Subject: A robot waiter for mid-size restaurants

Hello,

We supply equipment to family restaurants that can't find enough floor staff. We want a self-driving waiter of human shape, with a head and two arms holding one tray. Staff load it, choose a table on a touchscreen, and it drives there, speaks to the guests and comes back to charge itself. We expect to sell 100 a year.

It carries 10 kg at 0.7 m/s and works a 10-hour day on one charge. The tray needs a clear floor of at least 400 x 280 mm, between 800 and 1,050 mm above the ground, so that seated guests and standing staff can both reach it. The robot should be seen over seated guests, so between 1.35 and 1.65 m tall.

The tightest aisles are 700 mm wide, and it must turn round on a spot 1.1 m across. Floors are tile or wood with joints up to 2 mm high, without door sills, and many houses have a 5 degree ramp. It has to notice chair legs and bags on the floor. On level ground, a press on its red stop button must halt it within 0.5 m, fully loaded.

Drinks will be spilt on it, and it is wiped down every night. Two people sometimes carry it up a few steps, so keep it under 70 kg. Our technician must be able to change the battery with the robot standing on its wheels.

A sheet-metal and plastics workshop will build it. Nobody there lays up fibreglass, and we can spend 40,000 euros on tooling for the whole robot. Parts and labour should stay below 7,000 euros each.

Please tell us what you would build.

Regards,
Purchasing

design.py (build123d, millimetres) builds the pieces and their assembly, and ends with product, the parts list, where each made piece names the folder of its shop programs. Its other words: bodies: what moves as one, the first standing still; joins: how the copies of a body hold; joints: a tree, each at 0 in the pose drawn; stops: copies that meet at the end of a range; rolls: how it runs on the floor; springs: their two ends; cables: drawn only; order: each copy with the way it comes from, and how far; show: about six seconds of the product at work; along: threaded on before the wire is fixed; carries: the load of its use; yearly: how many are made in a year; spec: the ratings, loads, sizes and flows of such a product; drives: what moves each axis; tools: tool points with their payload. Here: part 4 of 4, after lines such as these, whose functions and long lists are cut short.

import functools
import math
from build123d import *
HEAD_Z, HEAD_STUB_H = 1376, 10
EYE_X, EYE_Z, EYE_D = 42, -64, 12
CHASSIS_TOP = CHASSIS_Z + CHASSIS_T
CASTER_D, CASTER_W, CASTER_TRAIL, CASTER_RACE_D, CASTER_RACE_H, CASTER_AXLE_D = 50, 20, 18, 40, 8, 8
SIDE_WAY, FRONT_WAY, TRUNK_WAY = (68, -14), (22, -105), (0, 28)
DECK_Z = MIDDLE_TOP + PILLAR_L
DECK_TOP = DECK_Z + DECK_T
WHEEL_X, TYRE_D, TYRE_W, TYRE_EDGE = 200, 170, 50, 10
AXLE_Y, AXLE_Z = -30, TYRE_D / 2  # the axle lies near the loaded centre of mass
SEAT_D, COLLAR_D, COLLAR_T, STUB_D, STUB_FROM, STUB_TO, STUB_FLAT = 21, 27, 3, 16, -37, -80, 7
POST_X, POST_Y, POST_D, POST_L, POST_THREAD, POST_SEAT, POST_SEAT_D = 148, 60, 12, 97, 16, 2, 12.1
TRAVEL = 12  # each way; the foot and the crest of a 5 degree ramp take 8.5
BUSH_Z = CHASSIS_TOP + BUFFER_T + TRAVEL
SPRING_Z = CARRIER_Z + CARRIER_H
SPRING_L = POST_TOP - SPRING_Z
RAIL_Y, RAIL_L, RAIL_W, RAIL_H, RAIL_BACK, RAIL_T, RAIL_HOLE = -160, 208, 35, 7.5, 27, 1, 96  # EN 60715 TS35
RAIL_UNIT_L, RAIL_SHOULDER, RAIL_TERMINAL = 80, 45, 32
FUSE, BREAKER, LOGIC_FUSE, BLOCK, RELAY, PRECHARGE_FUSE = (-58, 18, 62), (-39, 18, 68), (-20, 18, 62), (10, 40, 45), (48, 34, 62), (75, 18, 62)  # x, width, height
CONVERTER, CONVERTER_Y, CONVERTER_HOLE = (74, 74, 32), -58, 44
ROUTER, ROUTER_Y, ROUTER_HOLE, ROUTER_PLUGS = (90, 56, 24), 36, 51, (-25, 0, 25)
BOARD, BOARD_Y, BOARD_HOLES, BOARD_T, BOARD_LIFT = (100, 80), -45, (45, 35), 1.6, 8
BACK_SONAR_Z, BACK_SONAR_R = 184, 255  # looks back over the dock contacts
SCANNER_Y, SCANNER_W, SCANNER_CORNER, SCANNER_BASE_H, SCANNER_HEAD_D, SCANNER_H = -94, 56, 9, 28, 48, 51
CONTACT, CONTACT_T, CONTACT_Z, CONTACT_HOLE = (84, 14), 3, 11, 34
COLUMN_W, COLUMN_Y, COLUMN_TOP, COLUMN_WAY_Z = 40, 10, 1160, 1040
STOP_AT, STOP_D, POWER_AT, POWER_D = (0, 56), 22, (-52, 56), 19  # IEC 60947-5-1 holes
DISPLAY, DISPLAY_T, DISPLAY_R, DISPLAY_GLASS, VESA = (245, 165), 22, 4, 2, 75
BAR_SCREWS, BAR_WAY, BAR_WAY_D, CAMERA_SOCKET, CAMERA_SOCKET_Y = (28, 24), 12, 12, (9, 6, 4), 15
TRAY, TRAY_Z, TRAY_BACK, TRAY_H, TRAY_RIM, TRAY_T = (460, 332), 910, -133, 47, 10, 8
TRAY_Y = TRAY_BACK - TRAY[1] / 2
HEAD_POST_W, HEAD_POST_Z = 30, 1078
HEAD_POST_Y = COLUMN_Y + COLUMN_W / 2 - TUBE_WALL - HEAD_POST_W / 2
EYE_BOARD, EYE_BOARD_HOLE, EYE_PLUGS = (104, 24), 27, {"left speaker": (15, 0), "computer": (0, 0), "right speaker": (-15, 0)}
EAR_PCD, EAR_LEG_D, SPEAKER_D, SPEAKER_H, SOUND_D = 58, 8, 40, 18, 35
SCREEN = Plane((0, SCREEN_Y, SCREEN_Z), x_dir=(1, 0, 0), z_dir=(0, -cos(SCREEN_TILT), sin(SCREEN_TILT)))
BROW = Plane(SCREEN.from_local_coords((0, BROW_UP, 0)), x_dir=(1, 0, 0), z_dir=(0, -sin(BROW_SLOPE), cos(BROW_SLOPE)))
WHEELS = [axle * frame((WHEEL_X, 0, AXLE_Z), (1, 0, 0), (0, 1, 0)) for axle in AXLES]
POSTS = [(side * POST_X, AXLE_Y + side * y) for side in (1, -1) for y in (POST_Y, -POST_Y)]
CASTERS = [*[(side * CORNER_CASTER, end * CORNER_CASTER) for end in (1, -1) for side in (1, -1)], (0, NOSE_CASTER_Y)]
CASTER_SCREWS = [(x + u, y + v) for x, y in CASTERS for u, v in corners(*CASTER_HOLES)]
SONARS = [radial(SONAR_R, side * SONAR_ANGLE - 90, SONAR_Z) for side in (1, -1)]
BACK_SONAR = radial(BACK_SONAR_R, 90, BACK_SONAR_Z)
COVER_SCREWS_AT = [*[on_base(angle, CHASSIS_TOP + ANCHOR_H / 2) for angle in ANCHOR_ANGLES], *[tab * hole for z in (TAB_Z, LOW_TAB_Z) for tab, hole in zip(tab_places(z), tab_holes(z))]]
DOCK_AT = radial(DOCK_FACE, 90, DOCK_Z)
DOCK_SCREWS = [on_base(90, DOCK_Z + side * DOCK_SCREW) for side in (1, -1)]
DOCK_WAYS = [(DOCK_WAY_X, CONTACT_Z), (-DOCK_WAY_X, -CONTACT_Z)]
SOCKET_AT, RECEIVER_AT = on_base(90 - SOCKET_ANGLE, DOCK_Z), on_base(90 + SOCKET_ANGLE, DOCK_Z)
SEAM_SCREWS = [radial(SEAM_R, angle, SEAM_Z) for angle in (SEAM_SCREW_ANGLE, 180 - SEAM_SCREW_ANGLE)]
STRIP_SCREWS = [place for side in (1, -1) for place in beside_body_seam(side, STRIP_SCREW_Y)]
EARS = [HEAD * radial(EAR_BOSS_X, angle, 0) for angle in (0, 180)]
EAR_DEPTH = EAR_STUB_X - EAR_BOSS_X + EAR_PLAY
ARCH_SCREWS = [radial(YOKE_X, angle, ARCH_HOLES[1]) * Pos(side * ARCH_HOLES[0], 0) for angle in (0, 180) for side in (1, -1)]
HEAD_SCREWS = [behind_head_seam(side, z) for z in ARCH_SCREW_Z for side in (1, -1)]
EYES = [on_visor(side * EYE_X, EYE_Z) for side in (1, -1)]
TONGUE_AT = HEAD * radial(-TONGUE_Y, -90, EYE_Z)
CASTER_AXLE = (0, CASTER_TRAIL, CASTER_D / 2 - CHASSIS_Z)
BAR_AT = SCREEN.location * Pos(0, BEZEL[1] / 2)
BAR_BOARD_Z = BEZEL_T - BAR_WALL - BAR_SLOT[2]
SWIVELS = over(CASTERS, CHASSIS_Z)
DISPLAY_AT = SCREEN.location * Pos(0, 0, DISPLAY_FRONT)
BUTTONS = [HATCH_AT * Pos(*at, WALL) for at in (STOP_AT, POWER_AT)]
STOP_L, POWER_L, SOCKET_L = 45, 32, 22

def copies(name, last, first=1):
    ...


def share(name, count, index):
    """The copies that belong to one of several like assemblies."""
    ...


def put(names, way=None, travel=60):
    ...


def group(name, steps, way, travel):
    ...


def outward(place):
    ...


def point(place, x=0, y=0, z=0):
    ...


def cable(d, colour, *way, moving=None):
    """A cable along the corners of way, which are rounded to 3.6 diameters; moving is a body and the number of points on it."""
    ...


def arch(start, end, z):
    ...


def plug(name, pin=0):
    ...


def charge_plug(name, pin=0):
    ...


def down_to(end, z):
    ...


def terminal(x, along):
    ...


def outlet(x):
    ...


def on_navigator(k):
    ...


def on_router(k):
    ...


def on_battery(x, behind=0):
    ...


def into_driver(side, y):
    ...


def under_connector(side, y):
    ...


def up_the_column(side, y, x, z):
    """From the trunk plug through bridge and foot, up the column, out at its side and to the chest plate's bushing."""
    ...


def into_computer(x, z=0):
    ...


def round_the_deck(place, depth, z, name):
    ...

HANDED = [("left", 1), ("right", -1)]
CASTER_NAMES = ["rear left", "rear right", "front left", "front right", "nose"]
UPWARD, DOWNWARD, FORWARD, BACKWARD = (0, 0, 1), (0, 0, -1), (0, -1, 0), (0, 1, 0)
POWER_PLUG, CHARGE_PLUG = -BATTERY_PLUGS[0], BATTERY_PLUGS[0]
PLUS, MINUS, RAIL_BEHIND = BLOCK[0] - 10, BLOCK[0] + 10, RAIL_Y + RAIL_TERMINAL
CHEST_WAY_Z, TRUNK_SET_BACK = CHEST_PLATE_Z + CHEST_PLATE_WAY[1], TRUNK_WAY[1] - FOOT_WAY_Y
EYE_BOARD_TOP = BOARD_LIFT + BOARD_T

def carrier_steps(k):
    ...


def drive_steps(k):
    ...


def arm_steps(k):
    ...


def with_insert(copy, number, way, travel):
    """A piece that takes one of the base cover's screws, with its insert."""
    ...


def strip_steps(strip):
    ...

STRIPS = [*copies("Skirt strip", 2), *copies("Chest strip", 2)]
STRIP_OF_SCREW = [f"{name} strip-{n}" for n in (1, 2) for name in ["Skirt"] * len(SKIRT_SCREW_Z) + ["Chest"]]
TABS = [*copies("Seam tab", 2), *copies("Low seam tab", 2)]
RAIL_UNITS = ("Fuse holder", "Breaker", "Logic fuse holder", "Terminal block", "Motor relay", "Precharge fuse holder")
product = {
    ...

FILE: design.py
    # Welds are MIG fillets, made before the powder coat.
    # Glue is structural acrylic, which fills the scatter of the formed walls; but solvent cement between ABS pieces, contact adhesive on rubber and foam, and silicone at the collar.
    # Screws and studs of the metal frame and the running gear take medium anaerobic threadlocker, cured before the shells go on; it cracks ABS and acrylic.
    # Screws and panel nuts that touch ABS (shells, bezel, service cover, tray and its brackets) or go into an insert take a plastic-safe lock, Loctite 425; lock nuts stay dry.
    # Beads of weld and glue are not drawn
    "joins": [
        *[join for n in (1, 2) for join in [
            [f"Sonar holder-{n}", "Base front-1", "glue"], *[[insert, f"Sonar holder-{n}", "press"] for insert in share("Sonar insert", 2, n - 1)],
            [f"Hem lug-{n}", "Body front-1", "glue"], [f"Insert-{n}", f"Hem lug-{n}", "press"], [f"Waist bracket-{n}", "Column-1", "weld"],
            [f"Tray rim-{n}", "Tray floor-1", "glue"], [f"Tray side-{n}", "Tray floor-1", "glue"], [f"Tray side-{n}", "Tray rim-1", "glue"], [f"Tray side-{n}", "Tray rim-2", "glue"],
            [f"Eye lens-{n}", "Visor-1", "glue"], [f"Speaker-{n}", f"Ear-{n}", "glue"], [f"Small insert-{6 + n}", "Sensor bar-1", "press"],
            [f"Yoke grommet-{n}", "Head yoke-1", "press"], [f"Rivet nut-{n}", "Head post-1", "crimp"], *[[nut, f"Waist bracket-{n}", "crimp"] for nut in share("Rivet nut", 2, n)],
            [f"Shoulder hub-{n}", f"Arm frame-{n}", "weld"], [f"Shoulder pin-{n}", f"Shoulder hub-{n}", "press"]]],
        *[join for n, side in ((1, "Left"), (2, "Right")) for join in [
            [f"{side} arm inner-1", f"{side} arm outer-1", "glue"],
            *[[f"{piece}-{n}", other, "glue"] for piece in ("Shoulder rib", "Elbow rib", "Hand") for other in (f"Arm frame-{n}", f"{side} arm inner-1", f"{side} arm outer-1")]]],
        *[[f"Buffer-{k + 1}", f"Guide post-{k % 4 + 1}", "press"] for k in range(8)],
        *[[f"{unit}-1", "DIN rail-1", "snap"] for unit in RAIL_UNITS],
        *[[f"Cable bushing-{k + 1}", f"{piece}-1", "press"] for k, piece in enumerate(["Middle deck"] * 4 + ["Column", "Column", "Chest plate", "Chest plate", "Head yoke"])],
        *[join for n in range(1, 7) for join in [[f"Cover lug-{n}", "Base back-1" if n <= 3 else "Base front-1", "glue"], [f"Small insert-{n}", "Dock block-1", "press"]]],
        *[[tab, "Base front-1", "glue"] for tab in TABS],
        *[[strip, "Body front-1", "glue"] for strip in STRIPS],
        *[[f"Strip insert-{k + 1}", strip, "press"] for k, strip in enumerate(STRIP_OF_SCREW)],
        *[[insert, piece, "press"] for insert, piece in zip(copies("Cover insert", 6), copies("Cover anchor", 2) + TABS)],
        *[[insert, "Head arch-1", "press"] for insert in copies("Head insert", 8)],
        *[[insert, "Bezel-1", "press"] for insert in copies("Insert", 6, 3)],
        *[[f"{piece}-1", "Column-1", "weld"] for piece in ("Column foot", "Hip rib", "Shoulder beam", "Chest plate")],
        ["Slot wall-1", "Bridge plate-1", "weld"], ["Head yoke-1", "Head post-1", "weld"], ["Front trim-1", "Base front-1", "glue"], ["Back trim-1", "Base back-1", "glue"],
        ["Back sonar holder-1", "Base back-1", "glue"], *[[insert, "Back sonar holder-1", "press"] for insert in share("Sonar insert", 2, 2)],
        ["Base filler-1", "Base back-1", "glue"], ["Battery pad-1", "Battery strap-1", "glue"], ["Screen gasket-1", "Bezel-1", "glue"], ["Visor-1", "Head front-1", "glue"],
        ["Slot seal-1", "Base front-1", "glue"], ["Head arch-1", "Head front-1", "glue"], ["Neck collar-1", "Body front-1", "glue"], ["Trunk grommet-1", "Bridge plate-1", "press"],
    ],

    "joints": [
        *[joint for name, side in HANDED for joint in [
            {"name": f"{name} suspension", "type": "slide", "on": "frame", "moves": f"{name} carrier", "at": [side * POST_X, AXLE_Y + POST_Y, BUSH_Z], "axis": [0, 0, 1], "range": [-TRAVEL, TRAVEL]},
            {"name": f"{name} wheel", "type": "hinge", "on": f"{name} carrier", "moves": f"{name} wheel", "at": [side * WHEEL_X, AXLE_Y, AXLE_Z], "axis": [1, 0, 0]}]],
        *[joint for name, place in zip(CASTER_NAMES, SWIVELS) for joint in [
            {"name": f"{name} swivel", "type": "hinge", "on": "frame", "moves": f"{name} fork", "at": point(place, z=-CASTER_RACE_H), "axis": [0, 0, 1]},
            {"name": f"{name} caster", "type": "hinge", "on": f"{name} fork", "moves": f"{name} caster wheel", "at": point(place, *CASTER_AXLE), "axis": [1, 0, 0]}]],
    ],
    # The droop keeps the tyres on the floor in dips and at a ramp's foot; on a level floor the slides stand at 0. Like its kind, it takes floor joints of 2 mm, but no door sills.
    "stops": [{"joint": f"{name} suspension", "at": at, "between": [f"Guide bush-{2 * k + 1}", f"Buffer-{2 * k + first}"]} for k, (name, _) in enumerate(HANDED) for at, first in ((-TRAVEL, 1), (TRAVEL, 5))],
    "springs": [{"copy": f"Suspension spring-{k + 1}", "from": [f"{HANDED[k // 2][0]} carrier", [x, y, SPRING_Z]], "to": ["frame", [x, y, SPRING_Z + SPRING_L]]} for k, (x, y) in enumerate(POSTS)],
    # Gearless: 0.7 m/s is 472 degrees a second at the tyre; loaded, 0.3 m/s2 up a 5 degree ramp takes 4 N m a wheel.
    # With 10 kg on the tray the rear casters stay down to 140 N of braking, 2 m/s2; an emergency stop gives 90 N and the rated torque 118 N, on the level as on a ramp.
    # Sideways all casters stay down to 46 N at the shoulder, and beyond that the springs resist more the further it leans.
    # There is no holding brake yet, so no stop may be mapped on a ramp; each carrier must get a spring-applied one before release.
    "drives": [{"joint": f"{name} wheel", "by": [f"Stator-{k + 1}", f"Magnet ring-{k + 1}"], "rated": 5, "peak": 12, "speed": 490, "brake": False} for k, (name, _) in enumerate(HANDED)],
    "rolls": {"along": [0, -1, 0], "wheels": [["left wheel", "Tyre-1"], ["right wheel", "Tyre-2"], *[[f"{name} caster", f"Caster wheel-{k + 1}"] for k, name in enumerate(CASTER_NAMES)]]},
    "tools": [{"on": "Tray floor-1", "at": [0, TRAY_Y, TRAY_Z + TRAY_T], "payload_kg": 10}],
    "carries": [{"on": ["Tray floor-1"], "newtons": 100}],

    # Battery rail, 25.6 V 25 A: battery, 30 A fuse, 25 A breaker, terminal block, in 4 mm2 wire; minus is bonded to the chassis at the rail's screw.
    # Motor rail, 25.6 V, 7 A a side and 16 A for seconds, but never over 7 A in normal braking: the block's plus through the relay to each driver, and back to the block's minus, each in 4 mm2 wire.
    # Each motor's phases (1 mm2), Hall sensors, encoder and thermistor share one PTFE lead to its driver.
    # Logic rail, 25.6 V 1.6 A: block, 3 A fuse, main board, power button, and back to the board, which feeds itself and the converter. The button switches all off.
    # Stop circuit, 25.6 V 0.1 A, two channels: one contact of the stop button feeds the relay's coil, the other the drivers' enable inputs. The computers stay on.
    # The controller has a switch of its own in the coil, the enable line and the precharge; all three open on a fault, on loss of CAN and in reset.
    # Precharge, 1 A for 0.3 s at most: the main board charges the motor rail before the relay closes, and reads it: if it doesn't come up, or stays up after a stop, the robot won't drive.
    # That lead has a 1 A fuse beside the relay, linked to the relay's load terminal in 4 mm2 wire.
    # Without enable or supply the drivers keep the windings on their brake resistors, 75 N at full speed: the loaded robot halts in 0.3 m at 1.3 m/s2 at most,
    # can be pushed slowly, and rolls down a 5 degree ramp no faster than 0.45 m/s.
    # 12 V 5 A from the converter: navigation computer, router and screen computer, which feeds the touchscreen, camera, speakers and eye board.
    # 5 V 1 A and 3.3 V on the main board: ultrasonic sensors (RS-485) and the dock receiver, which like the back sensor is wired by way of the charge board; the drivers are on its CAN bus.
    # The scanner takes 5 V from the navigation computer.
    # Charging, 29.2 V 5 A: the charge board's relay joins either the socket or the dock contacts to the battery's charge port, whose diode lets nothing back,
    # so the inlet that is not in use is dead. The main board reads both inlets, and won't drive with the cord in.
    # The trunk's harness is laid in the column on the bench. Its plug hangs from the foot, goes through the bridge as the trunk is lowered, and is screwed on from behind.
    # The speakers' leads hang out of the ear openings until the ears go on.
    # Leads to the covers have slack to unplug them. On each board, plugs of different circuits differ. Board plugs, cable ties and the solder at the dock contacts are not drawn
    "cables": [
        cable(4, "red", on_battery(POWER_PLUG + 8), on_battery(POWER_PLUG + 8, 28), (-114, on_battery(0, 28)[1], 160), (-114, RAIL_BEHIND, 160), (FUSE[0], RAIL_BEHIND, 160), terminal(FUSE[0], RAIL_TERMINAL)),
        cable(4, "black", on_battery(POWER_PLUG - 8), on_battery(POWER_PLUG - 8, 18), (-107, on_battery(0, 18)[1], 168), (-107, -116, 168), (MINUS - 24, -116, 168), (MINUS, RAIL_BEHIND, 150), terminal(MINUS, RAIL_TERMINAL)),
        cable(4, "red", *arch(terminal(FUSE[0], -RAIL_TERMINAL), terminal(BREAKER[0], RAIL_TERMINAL), 160)),
        cable(4, "red", *arch(terminal(BREAKER[0], -RAIL_TERMINAL), terminal(PLUS, 5), 158)),
        cable(3, "green", *arch(terminal(MINUS, -12), (RAIL_HOLE, RAIL_Y, CHASSIS_TOP + RAIL_T + 2), 168)),
        cable(4, "red", *arch(terminal(PLUS + 2, -RAIL_TERMINAL), terminal(RELAY[0], -RAIL_TERMINAL), 148)),
        *[cable(4, colour, terminal(pole + side * 6, RAIL_TERMINAL), (pole + side * 6, RAIL_BEHIND, z), (side * SIDE_WAY[0], -70, z), (side * SIDE_WAY[0], y, z), *into_driver(side, y))
          for _, side in HANDED for colour, pole, y, z in (("red", RELAY[0], SIDE_WAY[1], 140), ("black", MINUS, SIDE_WAY[1] - 5, 146))],
        *[cable(4.5, "black", *[point(wheel, 0, y, z) for y, z in ((17, -14.5), (-2.2, -14.5), (-2.2, -45), (0, -65), (0, STUB_TO - 22))], (side * 114, 36, 135),
                (side * SIDE_WAY[0], SIDE_WAY[1] + 5, 150), *into_driver(side, SIDE_WAY[1] + 5), moving=(f"{name} carrier", 9)) for (name, side), wheel in zip(HANDED, WHEELS)],
        cable(3, "red", *arch(terminal(PLUS, -14), terminal(LOGIC_FUSE[0], -RAIL_TERMINAL), 148)),
        cable(2, "red", *arch(terminal(LOGIC_FUSE[0], RAIL_TERMINAL), plug("supply", -2), 214)),
        cable(2, "black", *arch(terminal(MINUS - 6, 22), plug("supply", 2), 218)),
        cable(3, "grey", *arch((RELAY[0], RAIL_Y, CHASSIS_TOP + RELAY[2]), plug("relay", -1), 218)),
        cable(4, "red", *arch(terminal(RELAY[0] + 12, RAIL_TERMINAL), terminal(PRECHARGE_FUSE[0], -RAIL_TERMINAL), 158)),
        cable(2, "red", *arch(terminal(PRECHARGE_FUSE[0], RAIL_TERMINAL), plug("relay", 2.5), 213)),
        cable(4, "black", *arch(plug("converter"), (FRONT_WAY[0] + 4, FRONT_WAY[1] - 2, 150), 224), (24, CONVERTER_Y, 135), outlet(24)),
        cable(3.5, "black", outlet(-24), (-24, CONVERTER_Y, 130), *arch((-FRONT_WAY[0] - 4, FRONT_WAY[1] + 2, 150), on_router(0), 243)),
        cable(4, "black", outlet(-10), (-10, CONVERTER_Y, 130), *arch((4 - FRONT_WAY[0], FRONT_WAY[1] + 2, 152), on_navigator(0), 252)),
        cable(5, "black", outlet(8), (8, CONVERTER_Y, 130), (FRONT_WAY[0] - 3, FRONT_WAY[1] + 2, 155), (FRONT_WAY[0] - 3, FRONT_WAY[1] + 2, DECK_Z - 26), *under_connector(1, 10)),
        cable(5, "black", *up_the_column(1, 10, 59, -2), *into_computer(56, -2)),
        cable(5, "blue", on_router(1), (0, ROUTER_Y, 232), *under_connector(-1, 10)),
        cable(5, "blue", *up_the_column(-1, 10, 59, -2), *into_computer(-58, -2)),
        cable(5, "blue", *arch(on_router(2), on_navigator(3), 250)),
        cable(3, "grey", *arch((0, SCANNER_Y, DECK_TOP), on_navigator(1), DECK_Z - 13)),
        cable(3, "grey", *arch(plug("navigator"), on_navigator(2), 258)),
        *[cable(3, "grey", plug(f"{name} driver"), (*plug(f"{name} driver")[:2], 230), (side * SIDE_WAY[0], -38, 230), *into_driver(side, -38)) for name, side in HANDED],
        *[cable(3.5, "grey", *round_the_deck(place, BOARD_T + 7, 226, f"{name} sonar")) for (name, _), place in zip(HANDED, SONARS)],
        cable(3.5, "grey", point(RECEIVER_AT, z=-SOCKET_L), point(RECEIVER_AT, z=-42), (-40, 214, 108), (100, 214, 108), *down_to(charge_plug("dock receiver"), 112)),
        cable(3.5, "grey", point(BACK_SONAR, z=-BOARD_T - 7), (0, 230, BACK_SONAR_Z), (112, 222, 174), *down_to(charge_plug("back sonar"), 174)),
        cable(3.5, "grey", *down_to(charge_plug("main board"), 226)[::-1], (120, 50, 228), *down_to(plug("charge board"), 236)),
        cable(5, "black", point(SOCKET_AT, z=-SOCKET_L), point(SOCKET_AT, z=-46), *down_to(charge_plug("socket"), 128)),
        cable(5, "black", on_battery(CHARGE_PLUG), on_battery(CHARGE_PLUG, 24), (108, 222, 148), *down_to(charge_plug("battery"), 148)),
        *[cable(3, colour, point(DOCK_AT, x, y, 1 - CONTACT_T), point(DOCK_AT, x, y, -45), (20, 240, z), (110, 222, z), *down_to(charge_plug("contacts", pin), z))
          for (x, y), colour, pin, z in zip(DOCK_WAYS, ("red", "black"), (4, -4), (168, 160))],
        cable(4, "yellow", *down_to(plug("stop button"), 228)[::-1], *under_connector(-1, 15)),
        cable(4, "yellow", *up_the_column(-1, 15, 56, 5), *arch((-56, 50, CHEST_WAY_Z + 5), point(BUTTONS[0], STOP_D / 2 + 19, 0, 8 - STOP_L), 1150), point(BUTTONS[0], STOP_D / 2, 0, 8 - STOP_L)),
        cable(4, "grey", *down_to(plug("power button"), 232)[::-1], *under_connector(1, 15)),
        cable(4, "grey", *up_the_column(1, 15, 56, 5), *arch((56, 48, CHEST_WAY_Z + 5), point(BUTTONS[1], POWER_D / 2 + 17, 0, 8 - POWER_L), 1150), point(BUTTONS[1], POWER_D / 2, 0, 8 - POWER_L)),
        cable(5, "black", *into_computer(49, -2)[::-1], (53, 10, CHEST_WAY_Z - 2), (50, -25, CHEST_WAY_Z - 10), point(DISPLAY_AT, 50, -74, -DISPLAY_T - 45), point(DISPLAY_AT, 50, -74, -DISPLAY_T - 8)),
        cable(3.5, "grey", *into_computer(-51, 1)[::-1], (-51, -56, CHEST_WAY_Z + 1), point(BROW.location, 0, BAR_WAY, -30), point(BAR_AT, 0, CAMERA_SOCKET_Y, BAR_BOARD_Z - CAMERA_SOCKET[2])),
        cable(4, "grey", *into_computer(-53, -4)[::-1], (-53, 5, CHEST_WAY_Z - 4), (-53, 5, COLUMN_WAY_Z), (0, 5, COLUMN_WAY_Z), (0, HEAD_POST_Y - 2, HEAD_POST_Z + 60), (0, HEAD_POST_Y - 2, HEAD_Z - 8),
              point(TONGUE_AT, 0, -EYE_Z - 8, 32), point(TONGUE_AT, 0, 0, 32), point(TONGUE_AT, 0, 0, EYE_BOARD_TOP)),
        *[cable(1.5, colour, *[point(TONGUE_AT, EYE_PLUGS[f"{name} speaker"][0] + pin, y, z) for y, z in ((0, EYE_BOARD_TOP), (0, 26), (50, 26))],
                point(ear, pin, 0, -50), point(ear, pin, 0, EAR_DEPTH - SPEAKER_H)) for (name, _), ear in zip(HANDED, EARS) for colour, pin in (("red", -1), ("black", 1))],
    ],

    # The base is built on a stand. The guide posts' screws go in once the carriers have lined the posts up in their seats.
    "order": [
        put("Chassis plate-1"),
        *[put([f"Caster {part}-{n}" for part in ("plate", "fork", "wheel")], DOWNWARD, 30) for n in range(1, len(CASTERS) + 1)],
        put(copies("Caster screw", len(CASTER_SCREWS)), DOWNWARD, 80), put(copies("Guide post", 4), UPWARD, 20), put(copies("Buffer", 4), UPWARD, 100),
        *carrier_steps(0), *carrier_steps(1), put(copies("Guide post screw", 4), DOWNWARD, 30),
        put(copies("Buffer", 8, 5), UPWARD), put(copies("Suspension spring", 4), UPWARD), put(copies("Spring cap", 4), UPWARD), put(copies("Spring cap screw", 4), UPWARD, 25),
        *drive_steps(0), *drive_steps(1),
        *with_insert("Cover anchor-1", 1, UPWARD, 30), *with_insert("Cover anchor-2", 2, UPWARD, 30), put(copies("Anchor screw", 4), UPWARD, 40),
        put(copies("Board standoff", 10, 7), UPWARD, 20), put("Charge board-1", UPWARD, 20), put(copies("Board screw", 10, 7), UPWARD, 20),
        *group("fuse rail", [put("DIN rail-1"), *[put(f"{unit}-1", UPWARD, 20) for unit in RAIL_UNITS]], UPWARD, 120),
        put("Converter-1", UPWARD, 120), put(copies("Unit screw", 4), UPWARD, 110), put(copies("Deck pillar", 4), UPWARD, 120), put(copies("Pillar nut", 4), DOWNWARD, 80),
        *group("middle deck", [
            put("Middle deck-1"), put(copies("Cable bushing", 4), UPWARD, 20), put([*copies("Motor driver", 2), "Navigation computer-1", "Router-1"], UPWARD),
            put(copies("Unit screw", 18, 5), UPWARD), put(copies("Board standoff", 4), UPWARD), put("Main board-1", UPWARD), put(copies("Board screw", 4), UPWARD)], UPWARD, 60),
        put(copies("Deck pillar", 8, 5), UPWARD, 70),
        *group("top deck", [put("Top deck-1"), put("Trunk connector-1", UPWARD, 20), put("Trunk connector nut-1", DOWNWARD, 15),
                            put(copies("Bridge post", 4), UPWARD, 30), put(copies("Pillar nut", 8, 5), DOWNWARD, 20),
                            put("Laser scanner-1", UPWARD, 70), put(copies("Scanner screw", 4), DOWNWARD, 20)], UPWARD, 40),
        put(copies("Deck screw", 4), UPWARD, 80),
        *group("bridge", [put("Bridge plate-1"), put("Slot wall-1", DOWNWARD, 20), put("Trunk grommet-1", DOWNWARD, 20)], UPWARD, 70),
        put(copies("Deck screw", 8, 5), UPWARD, 30), put("Trunk plug-1", UPWARD, 80),
        *group("trunk frame", [
            put("Column-1"), put("Hip rib-1", DOWNWARD, 320), put("Column foot-1", DOWNWARD, 20), put("Waist bracket-1", (1, 0, 0), 30), put("Waist bracket-2", (-1, 0, 0), 30),
            put("Shoulder beam-1", FORWARD, 30), put("Chest plate-1", BACKWARD, 30), put(copies("Rivet nut", 6, 3), FORWARD, 20)], UPWARD, 30),
        put(copies("Foot screw", 4), UPWARD, 30), put("Cable bushing-5", (1, 0, 0), 20), put("Cable bushing-6", (-1, 0, 0), 20),
        put(copies("Cable bushing", 8, 7), FORWARD, 20), put(copies("Back spacer", 4), BACKWARD, 20), put("Screen computer-1", BACKWARD, 80), put(copies("Computer screw", 4), BACKWARD, 80),
        *group("body front", [
            put("Body front-1"),
            *[step for k, place in enumerate(SEAM_SCREWS) for step in group(f"hem lug {k + 1}", [put(f"Hem lug-{k + 1}"), put(f"Insert-{k + 1}", outward(place), 15)], BACKWARD, 80)],
            *[step for strip in STRIPS for step in strip_steps(strip)],
            *group("bezel", [put("Bezel-1"), put(copies("Insert", 6, 3), -SCREEN.z_dir, 15), put("Screen gasket-1", -SCREEN.z_dir, 15)], SCREEN.z_dir, 30),
            *group("screen", [put(["Touchscreen-1", "Touchscreen glass-1"]), put("Screen holder-1", -SCREEN.z_dir, 30), put(copies("VESA screw", 4), -SCREEN.z_dir, 15)], -SCREEN.z_dir, 150),
            put(copies("Bezel screw", 4), -SCREEN.z_dir, 30),
            *group("sensor bar", [put("Sensor bar-1"), put(copies("Small insert", 8, 7), -BROW.z_dir, 15), put("Camera-1", -SCREEN.y_dir, 35)], BROW.z_dir, 30),
            put(copies("Inside screw", 4, 3), -BROW.z_dir, 15)], FORWARD, 240),
        put(copies("Tray bracket", 2), FORWARD, 60), put(copies("Bracket screw", 4), FORWARD, 20), put(copies("Hem screw", 2), UPWARD, 30),
        *arm_steps(0), *arm_steps(1), put(copies("Shoulder screw", 4), BACKWARD, 30),
        put("Neck collar-1", UPWARD, 30),
        *group("head", [
            put("Head post-1"), put("Head yoke-1", UPWARD, 60), put(copies("Rivet nut", 2), BACKWARD, 20), put("Cable bushing-9", UPWARD, 20),
            *[put(f"Yoke grommet-{k + 1}", outward(ear), 10) for k, ear in enumerate(EARS)],
            put(copies("Board standoff", 6, 5), FORWARD, 15), put("Eye board-1", FORWARD, 15), put(copies("Board screw", 6, 5), FORWARD, 15),
            *group("face", [put("Head front-1"), *group("visor", [put("Visor-1"), *[put(f"Eye lens-{k + 1}", -outward(eye), 10) for k, eye in enumerate(EYES)]], BACKWARD, 140),
                            *group("arch", [put("Head arch-1"), *[put(f"Head insert-{k + 1}", outward(place), 10) for k, place in enumerate(ARCH_SCREWS + HEAD_SCREWS)]], BACKWARD, 40)], FORWARD, 100),
            put("Head back-1", BACKWARD, 60), *[put(f"Head screw-{k + 1}", outward(place), 40) for k, place in enumerate(ARCH_SCREWS + HEAD_SCREWS)],
            *[step for k, ear in enumerate(EARS) for step in [*group(f"ear {k + 1}", [put(f"Ear-{k + 1}"), put(f"Speaker-{k + 1}", -outward(ear), 40)], outward(ear), 40),
                                                              put(f"Ear grille-{k + 1}", outward(ear), 10), put(share("Ear screw", 3, k), outward(ear), 45)]]], UPWARD, 200),
        put(copies("Head post screw", 2), BACKWARD, 80),
        put(copies("Hand shim", 2), UPWARD, 10), put(copies("Hand shim", 4, 3), UPWARD, 10),
        *group("tray", [put("Tray floor-1"), put("Tray side-1", (1, 0, 0), 20), put("Tray side-2", (-1, 0, 0), 20), put("Tray rim-1", BACKWARD, 20), put("Tray rim-2", FORWARD, 20)], FORWARD, 300),
        put(copies("Tray screw", 4) + copies("Hand screw", 2), UPWARD, 70), put(copies("Hand washer", 2), DOWNWARD, 40), put(copies("Tray nut", 4) + copies("Hand nut", 2), DOWNWARD, 40),

        # The rest is fitted, and comes off in service, with the robot on its wheels: the battery as a drawer from behind, and the covers by screws at the back.
        *group("battery drawer", [put("Battery tray-1"), put("Battery-1", UPWARD, 40), *group("strap", [put("Battery strap-1"), put("Battery pad-1", DOWNWARD, 110)], UPWARD, 120)], BACKWARD, 280),
        put(copies("Strap screw", 4), UPWARD, 130),
        put("Body back-1", BACKWARD, 180), *[put(f"Seam screw-{k + 1}", outward(place), 20) for k, place in enumerate(SEAM_SCREWS + STRIP_SCREWS)],
        *group("service cover", [put("Service cover-1"), put(["Stop button-1", "Power button-1"], BACKWARD, 55), put(["Stop button nut-1", "Power button nut-1"], FORWARD, 55)], BACKWARD, 60),
        put(copies("Service cover screw", 4), BACKWARD, 25),
        *group("base front", [
            put("Base front-1"), put(copies("Cover lug", 6, 4), DOWNWARD, 50), *[step for k, tab in enumerate(TABS) for step in with_insert(tab, k + 3, DOWNWARD, 240)],
            *[step for k, place in enumerate(SONARS) for step in [
                *group(f"sonar holder {k + 1}", [put(f"Sonar holder-{k + 1}"), put(share("Sonar insert", 2, k), -outward(place), 15)], -outward(place), 30),
                put(f"Ultrasonic sensor-{k + 1}", -outward(place), 30), put(share("Sonar screw", 2, k), -outward(place), 15)]],
            put("Front trim-1", DOWNWARD, 30), put("Slot seal-1", UPWARD, 10)], FORWARD, 420),
        *group("base back", [
            put("Base back-1"), put(copies("Cover lug", 3), DOWNWARD, 50), put("Base filler-1", DOWNWARD, 270),
            *group("dock", [put("Dock block-1"), put(copies("Small insert", 4), BACKWARD, 15), *[put(f"Small insert-{k + 5}", -outward(place), 15) for k, place in enumerate(DOCK_SCREWS)],
                            put(copies("Dock contact", 2), BACKWARD, 10), put(copies("Contact screw", 4), BACKWARD, 15)], BACKWARD, 40),
            *[put(f"Inside screw-{k + 1}", -outward(place), 60) for k, place in enumerate(DOCK_SCREWS)],
            *group("back sonar holder", [put("Back sonar holder-1"), put(share("Sonar insert", 2, 2), FORWARD, 15)], FORWARD, 30),
            put("Ultrasonic sensor-3", FORWARD, 30), put(share("Sonar screw", 2, 2), FORWARD, 15),
            put("Charging socket-1", outward(SOCKET_AT), 35), put("Socket nut-1", -outward(SOCKET_AT), 30),
            put("Dock receiver-1", outward(RECEIVER_AT), 35), put("Receiver nut-1", -outward(RECEIVER_AT), 30), put("Back trim-1", DOWNWARD, 30)], BACKWARD, 220),
        *[put(f"Cover screw-{k + 1}", outward(place), 20) for k, place in enumerate(COVER_SCREWS_AT)],
    ],

    "show": [
        {"light": True, "seconds": 0.5},
        {"move": {"roll": 800}, "seconds": 2},
        {"move": {"left suspension": 8, "right suspension": 8}, "seconds": 0.4},
        {"move": {"left suspension": 0, "right suspension": 0}, "seconds": 0.4},
        {"move": {f"{name} swivel": 180 for name in CASTER_NAMES}, "seconds": 1},
        {"move": {"roll": 0}, "seconds": 2},
    ],

    "spec": {"size": [560, 760, 1500], "grams": 58000, "volts": 25.6, "watts": 48, "run_hours": 10,
             "mates": [["Screen holder-1", "VESA 75"]],
             "loads": [{"on": "Tray floor-1", "newtons": 100, "way": [0, 0, -1], "at": [0, TRAY_Y, TRAY_Z + TRAY_T]}]},
}
